**Background**

A toy maker with its own moulding, stamping and assembly lines wants a walking robot warrior with a sword and a shield, for children of three and up. It should march across the floor, light up and speak, and be posed by hand between marches. The styling is fixed: white armour with red and grey parts.

**Goals**

- Walk forward on smooth, dry indoor floors at 20 mm/s or more, with the legs visibly moving in turn.
- One switch starts the walk. One button on the front starts speech, shooting sounds and lights in the head and both shoulders.
- Shoulders, elbows and wrists are set by hand and hold any pose with 10 g in each hand. Sword and shield come out and go back in without tools.
- Stay upright with the arms in any pose on a floor that is 4° out of level.

**Constraints**

- 100,000 a year.
- Works cost: 7 US dollars at most, without cells.
- Height to the crown: 290 mm at most. Mass with cells: 420 g at most.
- Supply: three AA cells (LR6, up to Ø14.5 × 50.5 mm), 4.5 V. Rated power: 2 W.
- A child will hold the legs while the toy runs. Nothing may break or overheat.
- A foot takes 30 N, pushed forward or back, wherever the drive has stopped.
- EN 71-1, including drops from 850 mm, and IEC 62115: the cells lie behind a cover that needs a tool, opening it leaves no loose fastener, and a reversed cell does no harm.

## Design

## What the march and the child's hands demand

With cells I estimate 335 g, so the feet carry 3.3 N. On a 4° rise, with plain axles (friction 0.2, Ø2 axle in a Ø10 roller), walking needs 3.3 × (0.07 + 0.04) = 0.36 N at the foot. The advancing front roller drags with 0.17 N, which counts twice, as its foot covers twice the body's way: 0.36 + 2 × 0.17 = 0.70 N. Walking is the light case. The hard ones are a child holding the legs, 30 N on a foot, and the drops.

A raised arm asks about 20 mN m of the shoulder: 19 g at 50 mm plus the 10 g weapon at 110 mm.

## Choices that set the layout

| Question | Taken | Rejected | Why it loses |
|---|---|---|---|
| How to step | Feet slide in turn on one-way rollers | Feet that lift | The sole's inner edge lies 27.5 − 24.4 = 3 mm outside the middle, so the toy tips toward the lifted foot unless the body sways at every step |
| Sole angle | A link keeps the sole level | Foot fixed to the leg | At 6° of swing one roller lifts 51.8 × sin 6° = 5.4 mm |
| Reduction | Four spur stages | Three | 122:1 in three, on 10-tooth pinions, needs 50-tooth wheels, 25 mm across; speaker and battery box leave 25.7 mm, less two 1.1 mm walls |
| Holding a pose | Squeezed rubber rings | Plastic rubbing on plastic | 0.05 mm of moulding scatter can use up a plastic fit, but is a sixth of the ring's 0.3 mm squeeze |
| Cells | In the back | In the legs | Leads would flex at the hips 74 times a minute |

The cost aim decides two more things. One motor drives both legs, which are stiff shells with an ornamental knee. Red and grey come as separately moulded pieces, so the main colours need no spraying.

## From motor to foot

A 130-size motor lies across the top of the gearbox. Stages of 8:28, 10:33, 10:31 and 10:34 at module 0.5 give 122:1, so 9,000 rpm becomes 74 rpm.

Two eccentrics of 2.5 mm throw, 180° apart, rock levers 24 mm above the hips. Each leg swings 6° either way, and a foot 100 mm below travels 2 × 100 × 2.5/24 = 20.8 mm. Two strokes a turn give at most 2 × 20.8 × 74/60 = 51 mm/s. The ratchet's ten teeth can cost 3.1 mm a stroke, which leaves 44 mm/s before slip.

At 0.7 mN m and 65 % efficiency the crank gets 55 mN m. In mid-stroke that is about 55/10.4 = 5.3 N at the foot, against 0.70 N.

## When a child holds the legs

The last gear drives the crank shaft through six sloping face teeth, pressed together by 8.2 N (1.79 N/mm × 4.6 mm). They should ride over each other at about 70 mN m, or 6.7 N at the foot in mid-stroke. Friction governs that figure, so it must be tested. A 0.75 A resettable fuse is to back it up, but isn't in the model yet; it must trip below the motor's stall current.

At the end of the swing the crank is at dead centre and the clutch can't help. Then 30 N on the foot puts 30 × 100/24 = 125 N on the crank pin. The lever, 16 × 2.8 mm, sees 125 × 20.6 / (2.8 × 16²/6) = 22 MPa at its root, and ABS yields at about 40 MPa. The 4.9 mm sides of the crank pin's slot still need their own sum. The hip carries 155 N. Its Ø4 hardened rod sees about 100 MPa, with the load 4 mm outside the gearbox's boss.

## Feet that roll only forward

The front roller has a soft tyre and a ratchet, and a pawl falls in by its own weight. The advancing foot rolls while the other grips. A rib stops the pawl at 12°, so it can't fall over when the toy is upturned.

On plain axles the toy would roll away down a 4° slope: 3.3 × 0.07 = 0.23 N pulls it, and their friction holds 3.3 × 0.04 = 0.13 N. So a small spring in each front roller pushes it against the side of its opening in the sole with 1.1 N (0.47 N/mm × 2.3 mm). Spring and roller rub at radii of about 1.4 and 2.5 mm. At a friction of 0.2 that drags with 0.2 × 1.1 × 3.9/5 = 0.17 N at the floor, or 0.34 N for the two.

A 4° tilt moves a centre of mass 130 mm up by 9 mm. With the cells in the back, the rear roller therefore goes as far back as the heel allows. A bead under the heel, 1 mm off the floor and 5.6 mm behind the roller's contact, meets the floor at about 10° of lean.

## Arms that stay where they are put

Rings of 1.5 mm cord are squeezed by about a fifth at neck, shoulders, swivels, elbows and wrists. I expect 85 mN m at the shoulder against about 20 needed, and 37 at the elbow against 12. In the elbow two tubes butt under the screw, so its tightness doesn't alter the friction. Wide lugs and ribs form the stops.

## Cells, sound and leads

Three cells lie across the back at 14.7 mm pitch. A coil at each minus end presses with about 4.7 N (0.88 N/mm × 5.3 mm). Shoulders 0.65 mm proud of each plus contact let a nub through and keep a reversed cell's flat end away. The door's screw has a waist behind its thread, and the door's hole is tapped, so the loosened screw stays in the door.

One board serves the speaker, three lamps, button and motor. The shoulder lamps' wires pass through hollow hubs, and no wire enters a leg. Cells and slide switch use a four-way plug, motor and button a three-way one, so they can't be swapped.

## Materials and processes

At 100,000 a year moulds pay for every plastic piece.

| Pieces | Material | Process | What it asks of the shape |
|---|---|---|---|
| Shells, door, button, knee pads, feet, fists, gearbox, weapons, link, tongue | ABS | Injection moulding | Mostly 1.3 mm walls, halves parted on a plane, draft |
| Gears, clutch, eccentrics, hubs, rollers, pawls | Acetal | Injection moulding | Gates off running faces |
| Visor, shoulder lenses | PC | Injection moulding, polished | Gate or peg hidden |
| Tyres | TPE | Injection moulding | Tapered bore |
| Crank shaft, hip and link rods | Steel 23MnB4, hardened | Cut from wire | Flat or grooves only |
| Battery contacts | Steel DC01, nickel plated | Stamping | Flat strip, dimples |
| Coil springs | Spring steel | Coiling | Seats at both ends |
| Board | FR4 | Etched, soldered | One side populated |

Bought in: motor, speaker, switches, lamps, connectors, pins, clips, a nut, nine rings and 39 screws. Of the screws, 36 are the same Ø2.3 × 8.

## Building it and opening it

1. Build feet and legs round their rollers, springs, pins and links.
2. Load the right gearbox half with shafts, crank, clutch, gears, motor and button switch, and close it. Drop the clutch spring in through the left bearing, then press on the left eccentric. The shaft's flat sets the 180°.
3. Push the rods through, hang the legs and snap on the clips.
4. Build arms and head. Fit board, speaker and button in the chest.
5. Lay everything in the back shell, plug in the leads and close the chest with seven screws from behind.
6. Fit cells and door, test, and snap in the weapons.

The user opens only the battery door. Repair starts with the door and the cells, which cover four of the seven torso screws.

## Check against the brief

| Target | Verdict |
|---|---|
| 100,000 a year | Not shown: the processes suit it, but mould cavities and assembly time have to be planned |
| 7 dollars | Not costed. One motor, stiff legs, coloured plastic and a common screw serve it; add up pieces, bought parts and assembly before release |
| Height 290 mm | Met: 260 mm |
| Mass 420 g | Met on the 335 g estimate; weigh the first samples |
| 20 mm/s, legs in turn | To be tested; 44 to 51 mm/s without slip. On the level the gripping tyre must hold 1.65 × 0.04 + 0.17 = 0.24 N; work out the load on it, which the cells in the back reduce |
| Switch, button, sound, three lights | To be tested: switch, button, speaker and lamps are in place, but the board's circuit and sounds aren't worked out yet |
| Poses with 10 g a hand | To be tested for friction. With the shield fitted, raise the right arm 66° from hanging before moving that elbow, or the shield's point meets the knee. So "any pose" stays open there: the shield must get shorter, or the buyer be asked to do without those poses |
| Weapons out and in without tools | To be tested: the snap pegs need no tool, but the force of a child's pull must be calculated and tried |
| Upright at 4° | To be tested; estimated limit about 5° with the rollers held. Facing downhill the toy would roll away on plain axles, as their 0.04 of friction is less than the slope's 0.07, and slippery axles hold even less. The springs in the front rollers, whose tyres then carry most of the weight, add a drag of about 0.34 N at the floor, against the 3.3 × 0.07 = 0.23 N needed. It falls short if their friction drops below 0.14, and it uses up some of the gripping foot's hold, so it is to be tested on the slope and in the march |
| Three AA cells, 4.5 V | Met: the 14.7 mm pitch takes Ø14.5 mm, and 54.3 mm between contacts takes 50.5 mm and the coil |
| 2 W | To be tested. Walking alone takes 0.3 A, 1.4 W. At full loudness speaker and lamps would take 0.22 A more, and 0.52 A × 4.5 V = 2.3 W is too much. So the board's circuit and sounds, which aren't worked out yet, must hold them to 2/4.5 − 0.3 = 0.14 A, which costs loudness and makes (0.3 + 0.14) × 4.5 = 1.98 W; that leaves nothing over, so measure the walk's 0.3 A first, with the rollers' drag |
| Legs held | To be tested: clutch torque and heat, at about 2.0 W, or 2.7 W with sound playing |
| 30 N on a foot | To be tested; I calculate 22 MPa at the lever's root and under 20 MPa in the foot's lugs |
| EN 71-1, IEC 62115 | To be tested, drops from 850 mm included; door, captive screw and cell keying are provided |

Weak spots: 39 screws cost assembly time, the clutch's torque moves with its grease, and the front rollers' drag moves with the friction at their ends.

design.py (build123d, millimetres) builds the pieces and their assembly, and ends with product, the parts list, where each made piece names the folder of its shop programs. Part 1 of 4:

FILE: design.py
"""Walking toy robot with sword and shield. It faces -y, and +x is its own left."""
import math
from bisect import bisect
from functools import cache, partial
from itertools import accumulate

from build123d import *


# ---------------------------------------------------------------- Sizes
WALL, DRAFT, RIB, LINE, LINE_DEEP = 1.3, 1.5, 1.1, 0.7, 0.3  # shell wall, draft in degrees, rib, width and depth of panel lines
CORE, WINDOW = 0.6, 3  # draft on ribs, bosses and core pins, and on the edges of windows where the mould's steel shuts on steel
ROUND = WALL / 2  # the radius in the corners between walls
SCREW_D, SCREW_LONG, SHORT_SCREW, PILOT, CLEAR = 2.3, 8, 6, 1.85, 2.6  # self-tapping screws
BOSS, SPIGOT, SPIGOT_LONG, WELL, TUBE = 4.8, 4.2, 1.2, 4.8, 6.8  # a boss's spigot enters the end of the screw well's tube
SEAT = SPIGOT_LONG + 1.5  # from the end of the tube to the screw's head
RIM_PIN, RIM_PIN_LONG, RIM_BOSS = 1.6, 2.2, 3.7  # pins along the seams keep the rims of two halves in line
PIN, PLAY, SLIP, TIGHT, SNUG = 2, 0.2, 0.1, 0.04, 0.08  # steel pins, running play, play of a slip fit, interference on steel and on plastic
SOCKET_PLAY, SHRINK_PLAY = 0.16, 0.25  # round a spigot; and round rim pins and the long shells' spigots, whose distances scatter by 0.2

# Walking gear, as (y, z)
LEG_X, HIP_Y, HIP_Z, ANKLE_Z, LINK_Y = 27.5, -3, 130, 30, 9
CRANK_RISE, THROW, CRANK_PIN = 24, 2.5, 6  # the legs swing 6 degrees each way
HIP, LINK_TOP, ANKLE, LINK_FOOT = (HIP_Y, HIP_Z), (LINK_Y, HIP_Z), (HIP_Y, ANKLE_Z), (LINK_Y, ANKLE_Z)
CRANK = (HIP_Y, HIP_Z + CRANK_RISE)
HIP_ROD, HIP_ROD_LONG, LINK_ROD, LINK_ROD_LONG = 4, 70, 3, 61  # hardened; the hip rod bears 45 N that pull the feet apart
CLIP_GROOVE, CLIP_D, CLIP_THICK, CLIP_AT = 3.2, 7, 0.6, 26  # a DIN 6799 clip keeps each leg on the hip rod; its outer face lies CLIP_AT from the middle
ANKLE_PIN, LINK_PIN, LUG_IN, LUG_OUT = 26, 12, 3.9, 6

# Joints that are set by hand, with their ranges in degrees
SHOULDER_X, SHOULDER_Z, ARM_X, UPPER_ARM, FOREARM = 50, 199, 5.5, 35, 56.5  # the arm hangs ARM_X outside the shoulder's centre
NECK_TURN, SHOULDER_BACK, SHOULDER_UP, SWIVEL_TURN, ELBOW_BEND, WRIST_TURN = 20, 30, 180, 30, 93, 40
FLANGE, STUB_THICK, LUG = 1.9, 2.6, 2.4  # thickness of the trapped flanges, of those on upper arm and fist, and of the elbow's stop
# An O-ring, squeezed by a fifth, holds each pose: dry in the shoulders (85 mN m against 21), greased elsewhere (37 in the elbows against 12)
RING_CORD, RING_GAP, HUB_RING, ELBOW_RING = 1.5, 1.14, 10, 7
RING_AT, FLANGE_AT = WALL + RING_GAP / 2 + 0.03, WALL + RING_GAP  # both from the outer face of the wall
NECK_R, NECK_FLANGE, NECK_LUG, NECK_TOP = 6, 8.5, 10.8, 218.6
STUB_R, STUB_FLANGE, STUB_LUG, WRIST_LUG = 4.5, 6, 7.8, 8.4  # the journals of upper arm and fist
HUB_R, HUB_FLANGE, HUB_LUG, HUB_BORE, HUB_HEX = 6.1, 7.6, 10.6, 3.4, 6.6
HUB_SECTOR = 30  # half the width of the hub's stop sector, in degrees
GRIP_D, GRIP_CATCH, GRIP_SPLIT, GRIP_SEAT = 6, -6.5, 4, 10  # the pegs of sword and shield catch under the fist's socket and seat on its top
PEG_D, JAWS, LIP = 3, 1.3, 0.2  # lamps and pegs lie in a rib whose jaws reach past the parting

# ---------------------------------------------------------------- Modelling aids
# A half shell lies on its parting plane, z = 0, and leaves the mould along +z.
def slope(degrees):
    return math.tan(math.radians(degrees))


def polar(radius, degrees, about=(0, 0)):
    return about[0] + radius * math.cos(math.radians(degrees)), about[1] + radius * math.sin(math.radians(degrees))


def flipped(points):
    """The same points on the other side of x = 0, in the opposite order."""
    return [(-p[0], *p[1:]) for p in reversed(points) if p[0]]


def both(points):
    """A symmetric outline from its right half."""
    return [*points, *flipped(points)]


def arch(left, right, high, n_left, n_right, top, lean, sunk):
    """Points across a half shell, from rim to rim over the crown. n: 2 is an ellipse, 5 nearly square."""
    fine = []
    for k in range(401):
        turn, way = k * math.pi / 400, 1 if k < 200 else -1
        half, power, tilt = (right - top, n_right, lean[1]) if way > 0 else (top - left, n_left, lean[0])
        rise = math.sin(turn) ** (2 / power) if 0 < k < 400 else 0
        fine.append(complex(top + way * (half - min(slope(tilt) * high, 0.6 * half) * rise) * abs(math.cos(turn)) ** (2 / power), (high + sunk) * rise - sunk))
    run = [0, *accumulate(abs(b - a) for a, b in zip(fine, fine[1:]))]
    spots = [(bisect(run, s := run[-1] * k / 14) - 1, s) for k in range(1, 14)]
    return [fine[0], *(fine[i] + (fine[i + 1] - fine[i]) * ((s - run[i]) / (run[i + 1] - run[i])) for i, s in spots), fine[-1]], run[-1] / 14


def eased(rows):
    """The rows filled in, on curves that pass through them and never overshoot."""
    rows = [(*r[:4], *(r[4] if isinstance(r[4], tuple) else (r[4], r[4])), r[5] if len(r) > 5 else (r[1] + r[2]) / 2) for r in rows]
    steps = [math.hypot(b[0] - a[0], max(abs(v - u) for u, v in zip(a[1:4], b[1:4]))) for a, b in zip(rows, rows[1:])]
    rates = [[(v - u) / h for u, v in zip(a, b)] for a, b, h in zip(rows, rows[1:], steps)]
    pace = [rates[0], *([2 * p * q / (p + q) if p * q > 0 else 0 for p, q in zip(a, b)] for a, b in zip(rates, rates[1:])), rates[-1]]
    return [[(1 + 2 * t) * (1 - t) ** 2 * a + t * (1 - t) ** 2 * h * p + t * t * (3 - 2 * t) * b + t * t * (t - 1) * h * q
             for a, b, p, q in zip(rows[k], rows[k + 1], pace[k], pace[k + 1])]
            for k, h in enumerate(steps) for t in (i / math.ceil(h * 5) for i in range(math.ceil(h * 5)))] + [list(rows[-1])]


@cache
def body(rows, inset=0.0, lean=(3, 3), count=14, whole=False):
    """A smooth half body, lofted along y through rows (y, left, right, height, n, x of the crown).
    inset: how far its faces lie inside the skin. It reaches a little below z = 0; whole gives both halves."""
    fine = eased(rows)
    if inset:
        way, reach, ys = math.copysign(1, inset), abs(inset) * 0.999, [r[0] for r in fine]
        near = lambda r: [(q, math.sqrt(inset ** 2 - (q[0] - r[0]) ** 2)) for q in fine[bisect(ys, r[0] - reach):bisect(ys, r[0] + reach)]]
        moved = lambda r, i, out: out * way * min(way * out * q[i] - d for q, d in near(r))
        ends = fine[0][0] + inset, fine[-1][0] - inset
        fine = [[r[0], moved(r, 1, -1), moved(r, 2, 1), moved(r, 3, 1), *r[4:]] for r in fine if ends[0] <= r[0] <= ends[1]]
        fine = [r for r in fine if r[3] > 0.8 and r[2] - r[1] > 2]
        if inset < 0:
            fine = [[ends[0], *fine[0][1:]], *fine, [ends[1], *fine[-1][1:]]]
    run = [0, *accumulate(math.hypot(b[0] - a[0], max(abs(v - u) for u, v in zip(a[1:4], b[1:4]))) for a, b in zip(fine, fine[1:]))]
    wires, sunk = [], 0 if whole else 0.4 + abs(inset) / 8 + (inset > 0) / 20
    for k in range(count):
        s = run[-1] * k / (count - 1)
        i = min(bisect(run, s), len(run) - 1) - 1
        y, *row = (a + (b - a) * (s - run[i]) / (run[i + 1] - run[i]) for a, b in zip(fine[i], fine[i + 1]))
        tip = 0 if whole else slope(DRAFT) * (1 - 2 * k / (count - 1))
        points, step = arch(*row, lean, sunk)
        ways = [Vector(-slope(lean[1]), tip, 1).normalized() * step, Vector(-slope(lean[0]), -tip, -1).normalized() * step]
        curve = Edge.make_spline([Vector(p.real, y + tip * p.imag, p.imag) for p in points], ways, parameters=list(range(15)), scale=False)
        wires.append(Wire([curve, curve.mirror(Plane.XY) if whole else Edge.make_line(curve @ 1, curve @ 0)]))
    return Solid.make_loft(wires)


def bounded(planes):
    """The convex solid behind planes (normal, distance)."""
    faces = []
    for normal, far in planes:
        plane = Plane(normal * far, z_dir=normal)
        corners = [plane.origin + plane.x_dir * u + plane.y_dir * v for u, v in ((-900, -900), (900, -900), (900, 900), (-900, 900))]
        for other, limit in planes:
            gaps = [other.dot(p) - limit for p in corners]
            if corners and max(gaps) > 1e-6:
                sides = zip(corners, corners[1:] + corners[:1], gaps, gaps[1:] + gaps[:1])
                corners = [c for p, q, a, b in sides for c in [p] * (a <= 1e-6) + ([p + (q - p) * (a / (a - b))] if min(a, b) < -1e-6 < 1e-6 < max(a, b) else [])]
        if len(corners) > 2:
            faces.append(Face(Wire.make_polygon(corners)))
    return Solid(Shell(faces)).fix()


@cache
def facets(corners, inset=0.0, edge=0.8, cove=0.0):
    """A faceted half body over its corners, with edges rounded to the radius edge or, if it is inset, to cove. Corners at z = 0 are its rim."""
    low, high = ([pick(p[i] for p in corners) for i in range(3)] for pick in (min, max))
    floor = -0.3 if low[2] == 0 else low[2] + edge
    span = [(low[0] + edge, high[0] - edge), (low[1] + edge, high[1] - edge), (floor, high[2] - edge)]
    core = [[a + (b - a) * (p[i] - low[i]) / (high[i] - low[i]) for i, (a, b) in enumerate(span)] for p in corners]
    planes = [(n := f.normal_at(), n.dot(f.center())) for f in ConvexPolyhedron(core, mode=Mode.PRIVATE).faces()]
    if inset or not edge:
        planes, edge = [(n, far - cove + (0.6 + abs(inset) / 3 if n.Z < -0.999 and low[2] == 0 else edge - inset)) for n, far in planes], cove
    return bounded(planes).offset_3d(None, edge, tolerance=1e-6) if edge else bounded(planes)


def block(corners, inset=0.0, edge=0.8):
    """A faceted part of a shell that takes knocks: its hollow has round corners."""
    return facets(corners, inset, edge, ROUND * (inset >= WALL))


def coved(pocket):
    """A pocket with round corners."""
    return pocket.fillet(ROUND, pocket.edges())


def blended(a, b, where):
    """Two blocks of a half shell, joined with a round corner along those edges between them whose middle is where."""
    a, b = (cut(shape, below(-0.1)).solid() for shape in (a, b))
    form = fused(a, b).solid()
    return form.fillet(ROUND, [edge for edge in new_edges(a, b, combined=form) if where(edge @ 0.5)])


def shifted(points, by, closed=True):
    """The outline or path moved to its left by that much."""
    points = [Vector(p[0], p[1]) for p in points]
    sides = [(b - a).normalized().rotate(Axis.Z, 90) for a, b in zip(points, points[1:] + points[:1] * closed)]
    pairs = zip(sides[-1:] + sides, sides) if closed else zip(sides[:1] + sides, sides + sides[-1:])
    return [tuple(p + (a + b) * (by / (1 + a.dot(b))))[:2] for p, (a, b) in zip(points, pairs)]


def inside(outline, by):
    """The outline drawn in by that much, whichever way it runs."""
    area = sum(a[0] * b[1] - a[1] * b[0] for a, b in zip(outline, [*outline[1:], outline[0]]))
    return shifted(outline, by * math.copysign(1, area))


def prism(outline, z0, z1, draft=0.0, smooth=False):
    """The outline extruded from z0 to z1; it narrows on its way by the draft."""
    rim = lambda points, z: Wire([Edge.make_spline([(*p, z) for p in points], periodic=True)]) if smooth else Wire.make_polygon([(*p, z) for p in points])
    if not draft:
        return Solid.extrude(Face(rim(outline, z0)), (0, 0, z1 - z0))
    return Solid.make_loft([rim(outline, z0), rim(inside(outline, abs(z1 - z0) * slope(draft)), z1)], ruled=True)


def pad(x0, x1, y0, y1, z0, z1, draft=0.0):
    """A rectangular rib, pad or pocket."""
    return prism([(x0, y0), (x1, y0), (x1, y1), (x0, y1)], z0, z1, draft)


def post(at, d, z0, z1, draft=0.0):
    """A boss, pin or hole that is d across at z0, and narrows toward z1 by the draft."""
    plane, long = Plane((*at, z0), x_dir=(0.6, 0.8, 0), z_dir=(0, 0, z1 - z0)), abs(z1 - z0)
    return Solid.make_cone(d / 2, d / 2 - long * slope(draft), long, plane) if draft else Solid.make_cylinder(d / 2, long, plane)


def barrel(profile, origin, way):
    """A turned shape from (distance along its axis, radius) points."""
    origin, way = Vector(*origin), Vector(*way).normalized()
    points, out = [(profile[0][0], 0), *profile, (profile[-1][0], 0)], Vector(0.6, 0.8, 0) if way.Z else Vector(0, 0, -1)
    return Solid.revolve(Face(Wire.make_polygon([origin + way * s + out * r for s, r in points])), 360, Axis(origin, way))


def band(path, wide, z0, z1, smooth=False):
    """A strip along a path, extruded: what cuts a panel line."""
    left, right = ([(*p, z0) for p in shifted(path, way * wide / 2, False)] for way in (1, -1))
    rim = Wire([Edge.make_spline(left), Edge.make_line(left[-1], right[-1]), Edge.make_spline(right[::-1]), Edge.make_line(right[0], left[0])]) if smooth else Wire.make_polygon(left + right[::-1])
    return Solid.extrude(Face(rim), (0, 0, z1 - z0))


def solids(*shapes):
    """The solids of shapes and lists of shapes, in one list."""
    return [s for shape in shapes for s in (solids(*shape) if isinstance(shape, (list, tuple)) else shape.solids())]


def cut(shape, *tools):
    return Part(solids(shape.cut(*solids(*tools))))


def fused(*shapes):
    first, *rest = solids(*shapes)
    return Part(solids(first.fuse(*rest) if rest else first))


def common(shape, tool):
    return Part(solids(shape.intersect(tool)))


def below(z=0.0):
    return Solid.make_box(900, 900, 100, Plane((-450, -450, z - 100)))


def other_hand(shape, plane=Plane.YZ):
    """A mirrored copy."""
    return Part([s.mirror(plane) for s in solids(shape)])


def height(shape, at):
    """How high the shape stands at that place."""
    return max(p.Z for p, _ in shape.find_intersection_points(Axis((*at, -50), (0, 0, 1))))


def relief(form, high, *prisms):
    """Panels that stand that high on a smooth form."""
    return solids([common(p, form(-high)) for p in solids(prisms)])


def grooves(form, *prisms, deep=LINE_DEEP):
    """What cuts panel lines and shallow recesses into a form."""
    return solids(cut(fused(prisms), form(deep)))


def across(shape):
    """A body whose rows run along x instead of y."""
    return shape.mirror(Plane((0, 0, 0), z_dir=(1, -1, 0)))


def bosses(places, level=0):
    """Screw bosses from the level up into the wall."""
    return [post(at, BOSS, level or -2, 40, -CORE) for at in places]


def spigots(places, level=0):
    return [post(at, SPIGOT, level - SPIGOT_LONG, level + 0.6) for at in places]


def pilots(places, room, level=0):
    """Pilot holes, cored to the level of the wall."""
    return [post(at, PILOT, level - SPIGOT_LONG - 0.2, min(height(room, at) - 0.4, level + 14), CORE) for at in places]


def tubes(places):
    """The tubes round screw wells."""
    return [post(at, TUBE, -2, 40, -CORE) for at in places]


def wells(places, level=0, play=SOCKET_PLAY):
    """A well for the head, a hole for the shank and a socket for the other half's spigot."""
    profile = [(-1, (SPIGOT + play) / 2), (SPIGOT_LONG, (SPIGOT + play) / 2), (SPIGOT_LONG, CLEAR / 2), (SEAT, CLEAR / 2), (SEAT, WELL / 2), (45, WELL / 2 + 42 * slope(CORE))]
    return [barrel(profile, (*at, level), (0, 0, 1)) for at in places]


def rim_bosses(places):
    """Small bosses that are merged with the wall, for the rim's pins and their holes."""
    return [post(at, RIM_BOSS, -2, 40, -CORE) for at in places]


def rim_pins(places):
    r = RIM_PIN / 2
    return [barrel([(-RIM_PIN_LONG, r - 0.3), (0.4 - RIM_PIN_LONG, r), (0.6, r)], at, (0, 0, 1)) for at in places]


def rim_holes(places):
    r = (RIM_PIN + SHRINK_PLAY) / 2
    return [barrel([(-0.2, r + 0.3), (0.2, r), (RIM_PIN_LONG + 0.3, r)], at, (0, 0, 1)) for at in places]


def holder(at, thick, gripping):
    """A rib across the axis of a peg or lamp. One half's grips it; the other half's only closes the seat."""
    return pad(at[0], at[0] + thick, at[1] - 3, at[1] + 3, -JAWS if gripping else JAWS + 0.05, 30, -CORE)


def jaws(at, thick):
    """The part of the gripping rib that stands beyond the parting."""
    return common(holder(at, thick, True), below(0.5))


def holder_seat(at, thick, lip=0.0, play=-SNUG):
    """The round seat in a holder, and the mouth between its jaws. With lips, out of which the core strips, the peg goes in endwise."""
    (x, y), r = at, (PEG_D + play) / 2
    return fused(barrel([(-0.6, r + 0.6), (0.2, r), (thick - 0.2, r), (thick + 0.6, r + 0.6)], at, (1, 0)), pad(x - 0.5, x + thick + 0.5, y - r + lip, y + r - lip, -JAWS - 0.5, 0))


def lamp_backing(at, way):
    """A rib behind a lamp's flange, beside its legs, that keeps it in its seat."""
    return pad(at[0] + way * 0.12, at[0] + way * (0.12 + RIB), at[1] + way * 0.6, at[1] + way * 3.4, -2, 30, -CORE)


def journal(radius, flange, face, root, thick=FLANGE):
    """The profile of a journal from its root on through a wall, and of the flange that begins behind the wall at face."""
    way = math.copysign(1, face - root)
    return [(root, radius), (face, radius), (face + way * 0.12, flange), (face + way * (thick - 0.16), flange), (face + way * thick, 1)]


def trapped(radius, flange, outer, way, thick=FLANGE):
    """A journal through a wall whose outer face lies at outer: its collar bears on that face, and its flange squeezes a ring behind the wall."""
    return [(outer - way * 1.5, radius + 1.3), (outer - way * 0.08, radius + 1.3), *journal(radius - 0.06, flange, outer + way * FLANGE_AT, outer - way * 0.03, thick)]


def wedge(plane, middle, half):
    """All that lies within half degrees of the direction middle, about the plane's normal."""
    return plane * prism([(0, 0), *(polar(40, middle + k * half) for k in (-1, 0, 1))], -300, 300)


def stop_sector(tip, face, way, thick, axis, middle, half):
    """A wide lug on a flange. Its flat, radial ends meet the stop ribs, so that it is squeezed and not bent."""
    disc = barrel([(face + way * s, r) for s, r in ((0.13, tip - 3.5), (0.26, tip), (thick - 0.31, tip), (thick - 0.18, tip - 3.5))], (0, 0), axis)
    return common(disc, wedge(Plane.YZ if axis[0] else Plane.XZ, middle, half - 0.3))


def stop_ribs(x, y0, y1, side):
    """Two ribs beside a flange, on whose parting faces its sector stops."""
    return [pad(x + s * side, x + s * (side + 2.2), y0, y1, -2, 30, -CORE) for s in (1, -1)]


# ---------------------------------------------------------------- Legs
# Leg halves are drawn in side view: x runs backward, y up, z out from the leg's middle plane.
LEG = ((14, -28.5, 24.5, 21, 2.5, -3), (30, -28.5, 24.5, 20.6, 2.5, -3), (41, -27.3, 23.3, 19.6, 2.5, -3), (53, -24.7, 20.3, 17.3, 2.5, -3), (64, -21.3, 16.3, 14.8, 2.5, -3),
       (73, -20, 13.5, 13.4, 2.5, -3), (84, -20, 13, 13, 2.5, -3), (96, -21, 13.5, 13, 2.5, -4), (109, -23.3, 16, 13.4, 2.5, -4), (122, -22.3, 18, 13.7, 2.5, -2.5),
       (131, -18.6, 18, 13, 2.5, -1), (137, -13.8, 15.5, 9.7, 2.4, 0), (140, -9, 9, 5, 2.2, 0))
KNEE = ((-27, 102.7, 0), (-26.4, 102, 6), (-27.6, 92, 0), (-27, 92, 6), (-23.5, 71.5, 0), (-23.1, 71.9, 4.5), (-8, 91, 14.2), (-9, 80, 14.2),
        (-19, 87, 12.4), (-18, 97.5, 11), (-4, 94, 0), (-12, 70.5, 0), (-16, 72, 8))
KNEE_NOTCH = [(-34, 96), (-26.5, 92.6), (-22, 89.4), (-14.3, 83), (-16, 76), (-17.6, 70.2), (-34, 69)]  # where the red pad sits
KNEE_DISC, KNEE_DISC_D, KNEE_DISC_HIGH, KNEE_WAY = (-1, 86.5), 18, 16.5, 13.9
KNEE_PEG, PEG_RIB = (-13.4, 82), 2  # the seat of the pad's peg
SHIN_EDGE = [(-40, 39), (-12, 22.5), (6, 20.5), (40, 27.5), (40, 0), (-40, 0)]
SHIN_PLATE = [(-34, 67), (-21, 65.4), (-19.3, 63.6), (-19.7, 58.5), (-20, 52), (-19.5, 40), (-18.3, 18), (-34, 18)]
SHIN_LINE, THIGH_LINE = [(-5, 78), (-8.2, 64.4), (-2.2, 58.5), (-2.6, 42.5), (-4.9, 31), (-14, 21.5)], [(-30, 110.4), (-15.5, 109.6), (-13, 116)]
CALF_LINE, SHIN_RIDGES = [(-2.3, 54.6), (7.7, 52.6), (8.7, 56)], (42, 35.6)
THIGH_CREASE = [(-24, 112.3), (-19, 125.9), (-30, 126), (-30, 112.3)]  # its first side is the crease's lower edge
CREASE_LEDGE = [(110, -3), (116.7, -3), (117.7, 1), (118.8, 3), (120.2, 4.3), (121.8, 5.3), (123.9, 5.9), (127, 6.1), (127, 12), (110, 12)]  # its upper edge, as (y, z): a ledge square to the skin
MESH_AT, MESH_STEP, MESH_PITCH, MESH_LEAN = (-16.8, 39), 1.1, 1.5, 3  # the mesh beside the shin plate
MESH_ROWS, MESH_FRAME = (2, 1, 2, 1, 2, 1, 2, 1, 2, 1, 2, 1), [(-19, 36.9), (-14.2, 36.9), (-14.2, 45), (-15, 54), (-16.6, 59.4), (-19.2, 61.6)]  # openings in each row
LEG_SCREWS = [(-21.3, 52), (-7.7, 41.4), (-19, 93), (11.7, 117), (17.6, 38)]  # the last two close the rear seam; the third stands clear of the knee pad
LEG_PINS = [(15.4, 60), (10.7, 82), (11.5, 99), (-20.8, 113), (-16.7, 129.5)]
LEVER_WIDE, LEVER_LOW, LEVER_THICK, LEVER_ROOT, LEVER_LONG = 16, 11.2, 2.8, 133.4, 41  # 22 MPa with 30 N on the foot and the crank at dead centre
LEVER_BEVEL, BEVEL_START, BEVEL_RUN = 1.5, 144, 12  # the lever's head clears the waist's slanted wall at the end of its swing
LINK_THICK, LINK_WIDE, LINK_BOW, LINK_EYE = 3, 5, 4, 6.4


def shin(inset=0.0):
    return body(LEG, inset, (3, 3), 18)


@cache
def leg_form(inset=0.0):
    r, high = KNEE_DISC_D / 2 - inset, KNEE_DISC_HIGH - inset
    return fused(shin(inset), facets(KNEE, inset), barrel([(5, r + 0.3), (high - 1, r), (high, r - 1)], KNEE_DISC, (0, 0, 1)))


def leg_room(inset=WALL):
    """The hollow of a half; the hollows of knee block and knee disc run into one another."""
    (x, y), r = KNEE_DISC, KNEE_DISC_D / 2
    return fused(leg_form(inset), pad(x - r - 2 + inset, x - r / 2, y - 6 + inset, y + 6 - inset, 6, KNEE_WAY - inset, CORE))


def leg_openings():
    """The open lower end, and the notch for the knee pad."""
    return [prism(SHIN_EDGE, -2, 30, -DRAFT), prism(KNEE_NOTCH, -2, 30, -CORE)]


def under_lever(high=LEVER_LOW + 0.05):
    """The top of the inner half is open below its lever."""
    return pad(HIP_Y - LEVER_WIDE / 2 - 1, HIP_Y + LEVER_WIDE / 2 + 1, LEVER_ROOT - 0.1, CRANK[1] + 12, -1, high, WINDOW)


def lever_bevel():
    """What cuts the bevel on the lever's front edge. It starts from nothing, and is LEVER_BEVEL wide after BEVEL_RUN."""
    corner = [(HIP_Y - LEVER_WIDE / 2 + u, BEVEL_START, LEVER_LOW + v) for u, v in ((-4, 4), (4, -4), (-4, -4))]
    return Solid.extrude(Face(Wire.make_polygon(corner)), (LEVER_BEVEL, 2 * BEVEL_RUN, LEVER_BEVEL))


def diamond(x, y):
    """One opening of the mesh."""
    return prism([(x - 0.75, y), (x, y - 1.1), (x + 0.75, y), (x, y + 1.1)], 5, 30)


def mesh_places():
    lean = MESH_PITCH * slope(MESH_LEAN)
    return [(MESH_AT[0] + (2 * k + 1 - count) * MESH_STEP - row * lean, MESH_AT[1] + row * MESH_PITCH) for row, count in enumerate(MESH_ROWS) for k in range(count)]


@cache
def leg_skin():
    """Thigh, knee and shin with their plates and panel lines."""
    with BuildPart() as skin:
        add(leg_form())
        add(relief(shin, 0.9, prism(SHIN_PLATE, -3, 30)))
        ring = cut(post(KNEE_DISC, 12, KNEE_DISC_HIGH - LINE_DEEP, 20), post(KNEE_DISC, 12 - 2 * LINE, 0, 21))
        lines = grooves(shin, [band(line, LINE, 5, 30) for line in (SHIN_LINE, CALF_LINE, MESH_FRAME)], band(THIGH_LINE, LINE, -3, 30), common(prism(THIGH_CREASE, -2, 30), along_x(CREASE_LEDGE, 40)))
        ridges = grooves(shin, [prism([(-34, z - 0.6), (-23.6, z - 1.2), (-23.6, z - 0.3), (-34, z + 1.6)], -3, 30) for z in SHIN_RIDGES], deep=-0.2)
        mesh = grooves(shin, [diamond(*at) for at in mesh_places()])
        add(solids(ring, lines, ridges, mesh, below(), leg_openings()), mode=Mode.SUBTRACT)
    return skin.part


def leg_half(inner):
    """The inner half has the screw wells and the lever that the eccentric rocks; the outer has the bosses and pins.
    The inner half's hip boss runs between the gearbox and the clip, which goes in through the opening under the lever."""
    room, clip = leg_room(), LEG_X - CLIP_AT + CLIP_THICK + SLIP
    ribs = [post(HIP, HIP_ROD + 3, clip if inner else 3, 30, -CORE), post(ANKLE, 4.8, LUG_OUT + 0.4, 30, -CORE),
            pad(LINK_Y - RIB / 2, LINK_Y + RIB / 2, ANKLE_Z - 3, ANKLE_Z + 3, LUG_OUT + 0.4, 30, -CORE),  # keeps the link's pin in
            pad(LINK_BOW - 4, LINK_BOW + 4, 108, 108 + RIB, LINK_THICK / 2 + 0.4, 30, -CORE),  # guides the link
            holder(KNEE_PEG, PEG_RIB, not inner), *rim_bosses(LEG_PINS)]
    if not inner:
        ribs.append(pad(LINK_Y - RIB / 2, LINK_Y + RIB / 2, HIP_Z - 3, HIP_Z + 3, LINK_ROD_LONG / 2 - LEG_X + 0.3, 30, -CORE))  # keeps the link's rod in
    holes = [post(ANKLE, PIN + PLAY + 0.25, LUG_OUT, ANKLE_PIN / 2 + 0.4, CORE), holder_seat(KNEE_PEG, PEG_RIB, play=PLAY / 2)]
    with BuildPart() as half:
        add(leg_skin())
        add(cut(room, ribs, tubes(LEG_SCREWS) if inner else bosses(LEG_SCREWS)), mode=Mode.SUBTRACT)
        if inner:
            add(cut(pad(HIP_Y - LEVER_WIDE / 2 - 0.25, HIP_Y + LEVER_WIDE / 2 + 0.25, HIP_Z - 2, LEVER_ROOT + 1.4, 8.2, LEVER_LOW + 1, CORE), leg_form(WALL / 2)))  # the lever's foot
            add(under_lever(), mode=Mode.SUBTRACT)
            with BuildSketch(Plane.XY.offset(LEVER_LOW)):
                with Locations((HIP_Y, CRANK[1] + 10 - LEVER_LONG / 2)):
                    SlotOverall(LEVER_LONG, LEVER_WIDE, rotation=90)
                with Locations(CRANK):
                    SlotCenterToCenter(2 * THROW + 0.6, CRANK_PIN + PLAY, rotation=90, mode=Mode.SUBTRACT)
            extrude(amount=LEVER_THICK)
            add(lever_bevel(), mode=Mode.SUBTRACT)
            holes += [*wells(LEG_SCREWS, play=SHRINK_PLAY), *rim_holes(LEG_PINS), post(LINK_TOP, LINK_ROD + 3.2, 0, 30, -CORE), post(HIP, HIP_ROD + PLAY + 0.2, 2, 15, CORE)]
        else:
            add([*spigots(LEG_SCREWS), *rim_pins(LEG_PINS), jaws(KNEE_PEG, PEG_RIB)])
            holes += [*pilots(LEG_SCREWS, room), post(HIP, HIP_ROD + PLAY + 0.15, 2, 11, CORE)]
        add(holes, mode=Mode.SUBTRACT)
    return half.part


@cache
def make_left_leg_outer():
    return leg_half(False)


@cache
def make_right_leg_inner():
    return leg_half(True)


def make_right_leg_outer():
    return other_hand(make_left_leg_outer(), Plane.XY)


def make_left_leg_inner():
    return other_hand(make_right_leg_inner(), Plane.XY)


def knee_cap(inset=0.0):
    """The whole knee block seen from the front: x across, y up, z forward."""
    return facets(tuple(both([(x, z, -y) for y, z, x in KNEE])), inset)


def along_x(outline, half):
    """An outline of (y, z) points, extruded along x to both sides."""
    return Solid.extrude(Face(Wire.make_polygon([(-half, *p) for p in outline])), (2 * half, 0, 0))


def notch_room(notch, gap):
    """A notch that is drawn in side view, as seen from the front."""
    return along_x(inside([(z, -y) for y, z in notch], gap), 60)


def plate_on_peg(form, notch, seat, lines=(), headed=False):
    """A shell that fills a notch in two halves, with a peg behind it; a head on the peg is trapped behind their ribs."""
    at, face, r = (0, seat[1]), -seat[0], PEG_D / 2
    neck, stem = face - PEG_RIB - 0.15, r + (0.75 if headed else 0.25)
    tip = [(neck - 1.3, stem - 0.4), (neck - 1, stem - 0.05), (neck, stem - 0.05), (neck, r)] if headed else [(face - 2.6, r - 0.4), (face - 2.1, r)]
    with BuildPart() as plate:
        add(form())
        add(solids(lines, form(WALL)), mode=Mode.SUBTRACT)
        add(notch_room(notch, 0.15), mode=Mode.INTERSECT)
        add(barrel([*tip, (face + 0.2, r), (face + 0.2, stem), (top := height(form(), at) - 0.9, stem + (top - face) * slope(CORE))], at, (0, 0, 1)))
    return plate.part


def make_knee_pad():
    return plate_on_peg(knee_cap, KNEE_NOTCH, KNEE_PEG, headed=True)


def make_rear_link():
    """Hangs inside the leg and keeps the sole level; bowed to pass the knee."""
    with BuildPart() as link:
        with BuildSketch():
            with BuildLine():
                Polyline(*shifted(path := [LINK_TOP, (LINK_BOW, HIP_Z - 16), (LINK_BOW, ANKLE_Z + 20), LINK_FOOT], LINK_WIDE / 2, False), *shifted(path, -LINK_WIDE / 2, False)[::-1], close=True)
            make_face()
            with Locations(LINK_TOP, LINK_FOOT):
                Circle(LINK_EYE / 2)
        extrude(amount=LINK_THICK / 2, both=True)
        add(barrel([(0.3 - LUG_IN, LINK_EYE / 2 - 0.7), (0, LINK_EYE / 2 - 0.6), (LUG_IN - 0.3, LINK_EYE / 2 - 0.7)], LINK_FOOT, (0, 0, 1)))
        for at, d, half in ((LINK_TOP, LINK_ROD + PLAY, LINK_THICK / 2), (LINK_FOOT, PIN + PLAY, LUG_IN - 0.3)):
            add(barrel([(-half, d / 2 + 0.3), (0.3 - half, d / 2 + 0.035), (0, d / 2), (half - 0.3, d / 2 + 0.035), (half, d / 2 + 0.3)], at, (0, 0, 1)), mode=Mode.SUBTRACT)
    return link.part


# ---------------------------------------------------------------- Feet
SOLE, SOLE_Z = both([(12.6, -51.8), (17.2, -45.6), (23.2, -20), (24.2, 0), (23.7, 29.4)]), 1.5
FLOOR_Z, RIM, SOLE_EDGE = SOLE_Z + WALL, 2.2, 1.1  # the top of the sole plate, the side wall at its root, and the radius on its edges
SKIRT_Z = FLOOR_Z + ROUND  # the upper stands on its screw bosses, and its skirt ends above the base's round corner
TOE_CAP = tuple(both([(12.6, -51.8, 0), (17.5, -45.6, 0), (18.5, -41.5, 0), (12.2, -51.2, 8.4), (16.9, -45.3, 8.6), (17.7, -42.1, 8.6)]))
ARCH = tuple(both([(17.2, -44.5, 0), (23.3, -20, 0), (24.4, 2.6, 0), (16.7, -44, 8.4), (20.8, -26, 21.5), (21.5, -22.5, 21.2), (23.5, -1, 12.7)]))
HEEL = tuple(both([(24.2, -1, 0), (23.8, 29.4, 0), (23, 15, 19.2), (22.9, 23, 19.3), (22.9, 28.4, 15.8)]))
SKID_Y, SKID_HALF, SKID_R, SKID_Z = 27.4, 19, 2.4, 1  # a rounded bead under the heel rides over the floor, and catches the robot when it leans back
SOLE_GROOVES = [(17.8, -44.2, 10), (20.4, -32.2, 8), (21.9, -26, 9.4), (23.3, -19.6, 11)]  # x, y, and how high they run
TOE = ((-49.6, -13.3, 13.3, 5.7, 5), (-46.8, -15, 15, 12, 5), (-43.5, -16.3, 16.3, 16.4, 4.5), (-37, -18.6, 18.6, 21, 4.5), (-29.5, -21.2, 21.2, 25.2, 4.5), (-22, -23, 23, 22.5, 5),
       (-12, -24, 24, 17.7, 5.5), (-4, -24.5, 24.5, 16.1, 6), (30, -24.5, 24.5, 16.1, 6))
INSTEP = tuple(both([(5.5, -26, 12), (11, -21.5, 12), (14.6, -13, 12), (14.6, -7.5, 12), (4.5, -25.2, 31), (10, -20.9, 31), (13.6, -12.8, 31), (13.6, -8.2, 31)]))  # reaches up into the shin
SKIRT_NOTCHES = [[(-42, -1), (-41.6, 7), (-26, 18), (-21.5, 18), (-4, 10.5), (-3.4, -1)], [(7, -1), (7.4, 7), (15, 15), (22, 15), (28, 13), (40, 13), (40.4, -1)]]  # (y, z), behind the walls of the base
TOE_PANEL, TOE_PANEL_HIGH = both([(5.6, -54), (5.6, -44), (7.6, -30)]), 0.5
FOOT_SCREWS, FOOT_JOINT = [(0, -41), (0, 3)], 9
ROLLER_D, ROLLER_HALF, AXLE_LONG, CRADLE_IN, CRADLE_OUT = 10, 7, 18, 7.3, 8.9
ROLLER_SIDE = 0.5  # rim and ratchet are set back from the hub's running face, and take the gates
DRAG_D, DRAG_WIRE, DRAG_COILS, DRAG_SEAT, DRAG_FREE = 3, 0.25, 4, 3, 6.8  # 0.47 N/mm: a spring presses each front roller endwise with 1.1 N, so that the robot doesn't roll down a slope
FRONT_AXLE, REAR_AXLE, PAWL_AXIS = (-30, ROLLER_D / 2), (21.8, ROLLER_D / 2), (-20.5, 10)  # the rear roller lies as far back as the heel allows
DRUM_D, TYRE_WIDE, RATCHET_TEETH, RATCHET_TIP, RATCHET_ROOT, RATCHET_AT = 7, 10, 10, 4.4, 3.5, 76
RATCHET_FACE = TYRE_WIDE - ROLLER_HALF + 0.5  # the tyre stops against the teeth
PAWL_SEAT, PAWL_THICK, PAWL_LIFT = RATCHET_FACE + 0.5, 2.2, 12  # a tooth lifts it 6 degrees; at PAWL_LIFT it meets a rib, so that it can't fall over when the robot is upturned
PAWL_TIP = tuple(a - b for a, b in zip(polar(RATCHET_ROOT + 0.11, RATCHET_AT - 5, FRONT_AXLE), PAWL_AXIS))
PAWL_KNUCKLE = (PAWL_TIP[0] + 2.5, PAWL_TIP[1] + 2.6)
LUG_FRONT, LUG_BACK, LUG_TOP = HIP_Y - 3, LINK_Y + 3, ANKLE_Z + 3


def from_below(shapes):
    """Screw features turned over, for screws that go in from the sole."""
    return [s.mirror(Plane.XY.offset(FOOT_JOINT / 2)) for s in shapes]


def cross_pin(at, d, half):
    """A pin or hole along x."""
    return barrel([(-half, d / 2), (half, d / 2)], (0, *at), (1, 0, 0))


def sole_grooves(grow=0.0):
    return [post((x, y), 1.6 + 2 * grow, 0, high + grow, 1) for x, y, high in both(SOLE_GROOVES)]


def make_foot_base():
    with BuildPart() as base:
        add([facets(corners, 0, SOLE_EDGE) for corners in (TOE_CAP, ARCH, HEEL)])
        add([below(SOLE_Z), coved(prism(inside(SOLE, RIM), FLOOR_Z, 30, -CORE)), *sole_grooves()], mode=Mode.SUBTRACT)
        add(common(cross_pin((SKID_Y, SKID_Z + SKID_R), 2 * SKID_R, SKID_HALF), below(SOLE_Z + 0.1)))
        for s in (1, -1):
            add(prism(inside([(s * LUG_IN, LUG_FRONT), (s * LUG_OUT, LUG_FRONT), (s * LUG_OUT, LUG_BACK), (s * LUG_IN, LUG_BACK)], 0.05), LUG_TOP, SOLE_Z + 0.5, -CORE))  # ankle lugs
            for (y, z), long in ((FRONT_AXLE, 4.5), (REAR_AXLE, 4), (PAWL_AXIS, 3.2)):  # cradles with open notches
                add(cut(pad(s * CRADLE_IN, s * CRADLE_OUT, y - long, y + long, z + PIN / 2 + 0.1 * (z > 5), SOLE_Z + 0.5, -CORE),
                        cross_pin((y, z), wide := PIN + (0.3 if z > 5 else 0.04), 12), pad(-12, 12, y - wide / 2, y + wide / 2, z, z + 3)))
            for y, z in (FRONT_AXLE, REAR_AXLE):  # end stops for the axles
                add([pad(s * (CRADLE_OUT + 0.25), s * (CRADLE_OUT + 1.5), y - 2.5, y + 2.5, z + 0.5, SOLE_Z + 0.5, -CORE), pad(s * (CRADLE_OUT - 0.5), s * (CRADLE_OUT + 0.5), y - 2.4, y + 2.4, SOLE_Z + 0.5, z - 1.2)])
        add([post(at, TUBE, FOOT_JOINT, SOLE_Z + 0.5, -CORE) for at in FOOT_SCREWS])
        add(pad(-LUG_IN - 0.5, LUG_IN + 0.5, FOOT_SCREWS[1][1] - 2.4, FOOT_SCREWS[1][1] + 2.4, FOOT_JOINT - 0.2, SOLE_Z + 0.5, -CORE))  # ties the rear tube to the lugs
        windows = [pad(-ROLLER_HALF - 0.2, ROLLER_HALF + 0.2, y - ROLLER_D / 2, y + ROLLER_D / 2, 0, FLOOR_Z + 0.1) for y, _ in (FRONT_AXLE, REAR_AXLE)]
        windows.append(pad(-LUG_OUT - 1, LUG_OUT + 1, HIP_Y + 3, LINK_Y - 3, 14, LUG_TOP + 1, -CORE))  # between the two pins
        add([*windows, *from_below(wells(FOOT_SCREWS)), *(cross_pin(at, PIN + SLIP, 8) for at in (ANKLE, LINK_FOOT))], mode=Mode.SUBTRACT)  # the leg halves shut the pins in
    return base.part


def toe(inset=0.0):
    return Pos(0, 0, FLOOR_Z) * body(TOE, inset, (3, 3), 16)


def between_walls(inset=0.0):
    """The room inside the walls of the base."""
    return prism(inside(SOLE, RIM + 0.1 + inset), FLOOR_Z - 2, 32, 2)


def foot_form(inset=0.0):
    """The corners in the heel's hollow and round the instep's root are rounded."""
    shoe, instep = common(toe(inset), between_walls(inset)).solid(), block(INSTEP, inset)
    if inset == WALL:
        shoe = shoe.fillet(ROUND, [edge for edge in shoe.edges() if (edge @ 0.5).Y > SKID_Y - 3.4 and (edge @ 0.5).Z > FLOOR_Z + 1])
    form = fused(shoe, instep).solid()
    return form if inset else form.fillet(ROUND, new_edges(shoe, instep, combined=form))


def skirt_notches(grow=0.0):
    return [along_x(inside(notch, -grow), 30) for notch in SKIRT_NOTCHES]


def pawl_stop():
    """A rib that hangs from the roof over the pawl's knuckle."""
    y, z = polar(math.hypot(*PAWL_KNUCKLE), math.degrees(math.atan2(*PAWL_KNUCKLE[::-1])) - PAWL_LIFT, PAWL_AXIS)
    return pad(PAWL_SEAT - 0.8, PAWL_SEAT + PAWL_THICK + 0.8, y - 0.7, y + 0.7, z, 40, -CORE)


def make_foot_upper():
    room = foot_form(WALL)
    keepers = [pad(s * (CRADLE_IN + 0.2), s * (CRADLE_IN + 3.5), y - RIB / 2, y + RIB / 2, z + PIN / 2 + 0.15 * (z > 5), 40, -CORE) for s in (1, -1) for y, z in (FRONT_AXLE, REAR_AXLE, PAWL_AXIS)]
    slots = [pad(s * (LUG_IN - 0.4), s * (LUG_OUT + 0.4), LUG_FRONT - 0.5, LUG_BACK + 0.5, 12, 30) for s in (1, -1)]
    with BuildPart() as upper:
        add(foot_form())
        add(relief(toe, TOE_PANEL_HIGH, common(prism(TOE_PANEL, 6, 31), between_walls(0.05))))
        add(below(SKIRT_Z), mode=Mode.SUBTRACT)
        add(cut(fused(room, skirt_notches()), keepers, pawl_stop(), bosses(FOOT_SCREWS, FOOT_JOINT), spigots(FOOT_SCREWS, FOOT_JOINT)), mode=Mode.SUBTRACT)
        add([*pilots(FOOT_SCREWS, room, FOOT_JOINT), *slots, prism(inside([p[:2] for p in INSTEP if p[2] > ANKLE_Z], WALL + 0.3), ANKLE_Z - 1.5, ANKLE_Z + 2)], mode=Mode.SUBTRACT)  # the instep is open inside the shin
    return upper.part


def running_bore(z0, z1, d=PIN + 0.1):
    """A cored bore with its draft and a lead-in at both ends."""
    grow = (z1 - z0) / 2 * slope(CORE)
    return barrel([(z0, d / 2 + 0.3), (z0 + 0.25, d / 2 + grow), ((z0 + z1) / 2, d / 2), (z1 - 0.25, d / 2 + grow), (z1, d / 2 + 0.3)], (0, 0), (0, 0, 1))


def make_ratchet_roller():
    """Front roller, with a drum for the tyre and a seat for the drag spring."""
    with BuildPart() as roller:
        with BuildSketch(Plane.XY.offset(RATCHET_FACE)):
            with BuildLine():
                Polyline(*(polar(r, RATCHET_AT + k * 360 / RATCHET_TEETH) for k in range(RATCHET_TEETH) for r in (RATCHET_ROOT, RATCHET_TIP)), close=True)
            make_face()
        extrude(amount=ROLLER_HALF - ROLLER_SIDE - RATCHET_FACE)
        add(barrel([(-ROLLER_HALF, DRUM_D / 2 - 0.5), (0.5 - ROLLER_HALF, DRUM_D / 2), (RATCHET_FACE, DRUM_D / 2 + 0.1)], (0, 0), (0, 0, 1)))
        with Locations((0, 0, ROLLER_HALF - 0.5)):
            Cylinder(2.4, 1)
        add([running_bore(-ROLLER_HALF, DRAG_SEAT + 0.3), post((0, 0), DRAG_D + 0.4, ROLLER_HALF + 0.1, DRAG_SEAT, CORE)], mode=Mode.SUBTRACT)
    return roller.part


def make_drag_spring():
    """Sits on the axle, between the front roller and a cradle."""
    return coil(DRAG_D, DRAG_WIRE, CRADLE_IN - 0.04 - DRAG_SEAT)


def make_tyre():
    """Stretched onto the drum."""
    with BuildPart() as tyre:
        with BuildSketch(Plane.XZ):
            side = [(ROLLER_D / 2 - 0.45, TYRE_WIDE / 2), (ROLLER_D / 2 - 0.06, TYRE_WIDE / 2 - 0.5)]
            Polygon((0, TYRE_WIDE / 2), *side, (ROLLER_D / 2, 0), *((x, -z) for x, z in side[::-1]), (0, -TYRE_WIDE / 2), align=None)
        revolve(axis=Axis.Z)
        Cone(DRUM_D / 2 - 0.1, DRUM_D / 2, TYRE_WIDE, mode=Mode.SUBTRACT)
    return tyre.part


def make_rear_roller():
    """Slightly crowned, and cored from both ends."""
    r, half = ROLLER_D / 2, ROLLER_HALF
    with BuildPart() as roller:
        with BuildSketch(Plane.XZ):
            side = [(2.2, half), (2.3, 0.7), (r - 1.35, 0.7), (r - 1.25, half - ROLLER_SIDE), (r - 0.1, half - ROLLER_SIDE)]
            Polygon((0, half), *side, (r, 0), *((x, -z) for x, z in side[::-1]), (0, -half), align=None)
        revolve(axis=Axis.Z)
        add(running_bore(-half, half), mode=Mode.SUBTRACT)
    return roller.part


def make_pawl():
    """Falls into the ratchet by its own weight, so that the foot rolls only forward."""
    y, z = PAWL_TIP
    with BuildPart() as pawl:
        with BuildSketch(Plane.XY.offset(PAWL_SEAT)):
            Polygon(PAWL_TIP, (y + 3, z + 1), (0, -1.2), (0, 1.8), PAWL_KNUCKLE, (y + 0.3, z + 1.1), align=None)
            Circle(2.1)
        extrude(amount=PAWL_THICK)
        end, hub = CRADLE_OUT, CRADLE_IN - 0.3
        add(barrel([(-end, PIN / 2 - 0.2), (0.3 - end, PIN / 2), (-hub, PIN / 2), (-hub, 1.6), (PAWL_SEAT + 1, 1.75), (hub, 1.6), (hub, PIN / 2), (end - 0.3, PIN / 2), (end, PIN / 2 - 0.2)], (0, 0), (0, 0, 1)))
    return pawl.part


# ---------------------------------------------------------------- Head
# Helmet halves are drawn in side view, like the legs.
HELMET = ((219.9, -15, 17, 13, (1.8, 2.3), 2), (226, -16.3, 20, 16.3, (1.7, 2.3), 3), (235, -17, 22, 18.2, (1.7, 2.3), 3), (242, -17.3, 22.4, 18.6, (1.9, 2.3), 3),
          (248, -16.2, 21.4, 17.6, 2.2, 3), (253, -13.2, 18.6, 14.7, 2.3, 3), (256.5, -8.2, 14.4, 10, 2.2, 3), (258.2, -2, 8, 4.4, 2, 3))
FACE_LEAN = (18, 3)  # the face comes to a ridge
JAW = ((-18.5, 219.2, 0), (-18.5, 224.4, 0), (-17.6, 219.4, 2.5), (-8, 219.7, 13), (-8.6, 234, 16.6), (-10.6, 227, 14.2), (10, 219.8, 15.6), (14, 233, 19.5), (-2, 233, 20), (-4, 235.6, 17.6),
       (13, 235.6, 17.4), (-2, 219.8, 15.8), (-2, 223, 17.7), (11, 223, 17.5), (20, 219.2, 0), (23.6, 233.5, 0), (22.6, 236, 0), (21.3, 233, 11), (-9, 236, 0), (17.6, 219.6, 9.5))
CREST = ((-16.2, 248, 0), (-15.5, 248.3, 2), (-7.5, 253.5, 10.6), (-4.5, 259, 6.2), (-11.9, 258.7, 0), (4, 260, 0), (0, 248, 0), (0, 255, 8), (3, 259.5, 4))
RIDGE = ((-6, 259.4, 0), (7, 260.1, 0), (7, 259.6, 4), (-6, 258.8, 4), (17, 256.3, 0), (16.8, 255.6, 3), (21, 249, 0), (20, 249.3, 3.5), (-6, 249, 0), (-5.5, 252, 5), (7, 252, 5.5))
FACE = [(-24, 237.5), (-17, 239.6), (-11.5, 243.6), (-8, 235), (-11, 228.5), (-10.6, 226.5), (-16.7, 221.3), (-17.2, 224.3), (-24, 224.3)]  # with the tab at the chin
BROW = [(-24, 236), (-12, 240), (-7.2, 235), (-7.6, 240.5), (-11, 246.8), (-17, 242.8), (-24, 241.5)]
TEMPLE = [(-5.5, 233), (-7, 241), (-4, 247), (3, 250.3), (10, 249), (14.5, 243), (14, 233), (4, 230)]
EAR, EAR_D, EAR_HIGH, JAW_RIBS = (3, 227), 12.6, 20.4, (221.4, 222.9, 224.4, 225.9)
HELMET_SCREWS, HEAD_LAMP, VISOR_PEG = [(-3, 246), (13.5, 229)], (1.4, 237), (-8.2, 229.5)
HELMET_PINS = [(-14.5, 245), (-12.5, 221.5), (3, 257.4), (19.4, 246)]
VISOR = tuple(both([(0, 242, 16.7), (0, 231, 17.6), (0, 220.6, 16.3), (7, 244.6, 13.9), (8.6, 233, 14.4), (6, 220.6, 14), (11.6, 245.6, 10), (15.6, 235, 7.7), (12.6, 224.5, 9.6),
                    (11.7, 245.7, 0), (15.9, 235, 0), (12.9, 224.4, 0), (6.2, 220.3, 0)]))
VISOR_LINES = [[(1.8, 237.2), (5.2, 239.4), (8, 240.2), (7, 237.8), (3.4, 236.4)], [(1.8, 233.6), (7.5, 235.8), (10.5, 236.4)], [(1.8, 230), (7, 232.4), (7, 229), (2.8, 225.4)]]

LED_D, LED_FLANGE, LED_RIB = PEG_D, 1.04, 1.4  # the rib stands in front of the lamp's flange


def dome(inset=0.0):
    return body(HELMET, inset, FACE_LEAN, 14)


def jaw(inset=0.0):
    return facets(JAW, inset, 1.2)


@cache
def helmet_form(inset=0.0):
    return fused(dome(inset), jaw(inset), facets(CREST, inset, 0.5), facets(RIDGE, inset, 0.5))


def face_opening():
    return prism(FACE, -2, 30, -CORE)


def cheek(grow=0.0):
    """The rib that frames the visor; its ends run out in the window, and lean like a window's edge."""
    return pad(-12.3 - grow, VISOR_PEG[0] + 1.6 + grow, 223.8 - grow, 235.6 + grow, 6.5 - grow, 30, -WINDOW)


def neck_bore(grow=0.0):
    return barrel([(NECK_TOP - 5, NECK_R - WALL + grow), (NECK_TOP + 4, NECK_R - WALL + grow)], (0, 0), (0, 1))


@cache
def helmet_skin():
    with BuildPart() as skin:
        add(helmet_form())
        add(solids(relief(dome, 0.8, prism(BROW, -3, 30)), relief(dome, 0.7, prism(TEMPLE, 5, 30, smooth=True)),
                   common(Solid.make_sphere(14, Plane((*EAR, EAR_HIGH - 14), x_dir=(0, 0, -1), z_dir=(1, 0, 0))), post(EAR, EAR_D, 14, 30, 2)),
                   barrel(trapped(NECK_R, NECK_FLANGE, NECK_TOP, -1), (0, 0), (0, 1)),
                   stop_sector(NECK_LUG, NECK_TOP - FLANGE_AT, -1, FLANGE, (0, 1), 180, 90 - NECK_TURN)))
        add(solids(below(), face_opening(), grooves(jaw, [pad(-9.9 + (226 - z) / 3, -7.2 + (226 - z) / 4, z - 0.35, z + 0.35, 8, 30) for z in JAW_RIBS])), mode=Mode.SUBTRACT)
    return skin.part


def helmet_half(wells_here):
    room, seats = helmet_form(WALL), [((HEAD_LAMP[0] - LED_FLANGE - PEG_RIB, HEAD_LAMP[1]), PEG_RIB), (VISOR_PEG, PEG_RIB)]
    ribs = [*(holder(*seat, not wells_here) for seat in seats), cheek()]
    ribs += rim_bosses(HELMET_PINS) + [lamp_backing(HEAD_LAMP, 1)] * wells_here
    with BuildPart() as half:
        add(helmet_skin())
        add(cut(room, ribs, tubes(HELMET_SCREWS) if wells_here else bosses(HELMET_SCREWS)), mode=Mode.SUBTRACT)
        if not wells_here:
            add([*spigots(HELMET_SCREWS), *rim_pins(HELMET_PINS), *(jaws(*seat) for seat in seats)])
        add([neck_bore(), holder_seat(*seats[0], LIP), holder_seat(*seats[1], play=PLAY / 4), *(wells(HELMET_SCREWS) + rim_holes(HELMET_PINS) if wells_here else pilots(HELMET_SCREWS, room))], mode=Mode.SUBTRACT)
    return half.part


def make_helmet_left():
    return helmet_half(False)


def make_helmet_right():
    return other_hand(helmet_half(True), Plane.XY)


def visor_form(inset=0.0):
    return facets(VISOR, inset, 0.6)


def make_visor():
    """Shut in between the helmet's halves, under the brow and behind the chin's tab."""
    return plate_on_peg(visor_form, FACE, VISOR_PEG, grooves(visor_form, [band(path, 0.6, 6, 24) for line in VISOR_LINES for path in (line, flipped(line))], deep=0.3))


# ---------------------------------------------------------------- Arms
# Left arm pieces are drawn from the front: x runs outward, y up, z forward.
BALL = ((-12, -12.3, 12.5, 12.3, 2), (-8, -15, 14, 15, 2.1), (0, -16.7, 15.5, 16.3, 2.3), (9, -16.7, 14, 15.3, 2.4), (15, -15, 8, 11.5, 2.3), (18, -12.5, 1, 7, 2.2))
COWL = ((-5, -7, 9, 11, 2), (-1, -11, 14, 16.3, 2.2), (3, -15, 18, 17.6, (2, 2.4)), (7, -20, 25, 17.7, (2.1, 2.7)), (11, -23, 27.5, 17.4, (2.2, 2.7)),
        (16, -22.6, 26.6, 16.8, (2.2, 2.4)), (18.5, -21, 23.6, 15.4, 2.1))
FIN = {False: 2.05, True: 3}  # the cowl's fin is lean in front and full behind
COWL_LAP = [(-9.3, 0), (-7.5, -6), (-1, -9), (5, -7), (10.5, -5.2), (15, -6), (13, 3), (3, 9), (-4.5, 7)]  # the cowl's wavy edge on the ball
STUD_D, STUD_HIGH = 11.6, 19.3  # the imitation screw head
LENS_TILT, LENS_OUT, LENS_UP, LENS_LONG, LENS_WIDE, LENS_HIGH, LENS_WALL = 33, 18.5, 1.2, 39.5, 26.6, 7, 1.2
LENS_BACK = LENS_OUT - WALL - 0.65 - LENS_WALL  # its flange lies behind the cowl's wall
SHOULDER_SCREWS, SHOULDER_LAMP, ARM_TOP = [(0, 0), (0.3, 19.6)], 10, -17.2
ARM_R, CHEEK_R, CHEEK_HIGH, TONGUE_R, TONGUE_HALF, FORK_TOP, ELBOW_LUG = 8.5, 7.3, 7.8, 6.8, 3, 8, 8.6
ARM_FLANK = [(FORK_TOP - 2, ARM_R - 0.2), (FORK_TOP + 2, ARM_R)]  # height above the elbow and radius, where the arm narrows to its fork
FORK = {True: TONGUE_HALF + 0.03, False: TONGUE_HALF + 0.3}  # the ring presses the tongue on the cheek with the well; the other cheek stays clear of it
TONGUE_NECK, TONGUE_TIP, TONGUE_RIB = 4.7, 3, (-19.7, -18.4)  # half its height in the forearm's end wall and in the cross rib, and where that rib lies
TONGUE_HOOK = [(-13, -6.2), (-10.4, -6.2), (-10.4, -TONGUE_NECK)]  # behind the end wall of the bottom half; the top half slides on over the tail
TONGUE_TAIL = [(TONGUE_RIB[1] + 0.25, TONGUE_NECK - 0.4), (TONGUE_RIB[1] + 0.25, TONGUE_TIP), (TONGUE_RIB[0] - 0.5, TONGUE_TIP)]
FORE_RIM = ((-12, -8.5, 0), (12, -8.5, 0), (-13.5, -30, 0), (13, -30, 0), (-10, -46, 0), (10, -46, 0))
FORE_TOP = (*FORE_RIM, (-11.5, -9, 11), (-9.5, -10, 17.5), (9.5, -10, 17.5), (11.5, -9, 11), (-12.7, -30, 8), (-10, -31, 17), (10, -31, 17), (-6.5, -45.6, 12), (7.5, -45.6, 12), (-9.4, -45.8, 6))
FORE_LOW = (*FORE_RIM, (-11.5, -9, 7), (-8, -14, 14.5), (8, -14, 14.5), (11.5, -9, 7), (-12.7, -30, 6), (-8, -31, 13), (8, -31, 13), (-6.5, -45.6, 11), (7.5, -45.6, 11), (-9.4, -45.8, 6))
GUARD = ((-45.3, 1, 11.6, 8.6, (4, 2.6), 6.5), (-36, 1, 14.6, 12.6, (4, 2.4), 7.5), (-24, 3, 18.8, 15.4, (4, 2.3), 9.5), (-13, 8.6, 21.3, 16, (5, 2.3), 12), (-6, 9.3, 21.2, 15.2, (5, 2.3), 12.4),
         (2, 9.3, 19.6, 12.3, (4, 2.3), 12.6), (7, 9.6, 17, 8, (3, 2.3), 12.8), (9, 10.6, 15.2, 4, 2.3, 12.8))  # the armour on the outside, which runs on past the elbow
RING, RING_D, RING_HIGH, WRIST_END = (0, -28), 13.5, 19.3, -46
FORE_SCREWS, FORE_PINS = [(-6.8, -19), (0, -36.5)], [(18.6, -4)]
FORE_LINES = {True: [[(-15, -20), (-11.8, -20.6), (-9.6, -25.8), (-5.6, -26.6)], [(4, -33.5), (9, -37.2)]], False: [[(-15, -20), (-11.8, -21.6), (-8, -30)]]}  # on the top half and on the other
FIST = ((-11, 5, 0), (-7.5, 10, 0), (12.4, 10, 0), (13.6, -5, 0), (7.6, -10.5, 0), (-8.8, -10, 0), (-10.4, 4.5, 8), (-6, 9, 10), (6.5, 9, 10), (12, 9.6, 3.6), (13.3, -4.8, 3.4), (6, -8.6, 10), (-8, -8.6, 9),
        (-10.2, 4.5, -9), (-6.5, 9.2, -11), (11.4, 9.2, -11), (12.4, -4.5, -11), (7, -9.3, -11), (-7.8, -9, -11))
THUMB = ((4.4, -6, 8), (4.4, 8, 8), (11, -4, 4.6), (11, 8, 4.6), (5, -5, 11.6), (5, 7, 12.4), (8.2, -3, 11), (8.2, 7, 11.8))
FINGER_GAPS, KNUCKLES = (-5.5, -0.5, 4.5), -7.6
GRIP_WAIST = 2  # where the socket is tightest
LENS_PLANE = Rot(0, 0, LENS_TILT)  # its x is the way that the lens looks


def ball(inset=0.0):
    return across(body(BALL, inset, (3, 3), 10))


@cache
def shoulder_form(back, inset=0.0):
    cowl = tuple((*row[:4], (row[4][0], FIN[back])) if 0 < row[0] < 12 else row for row in COWL)
    collar = barrel([(ARM_TOP + inset - 0.05, 1), (ARM_TOP + inset + 0.08, STUB_LUG + 1.4 - inset), (ARM_TOP + inset + 0.4, STUB_LUG + 1.8 - inset), (-8, STUB_LUG + 2 - inset)], (ARM_X, 0), (0, 1))
    return fused(ball(inset), LENS_PLANE * across(body(cowl, inset, (3, 3), 14)), collar)
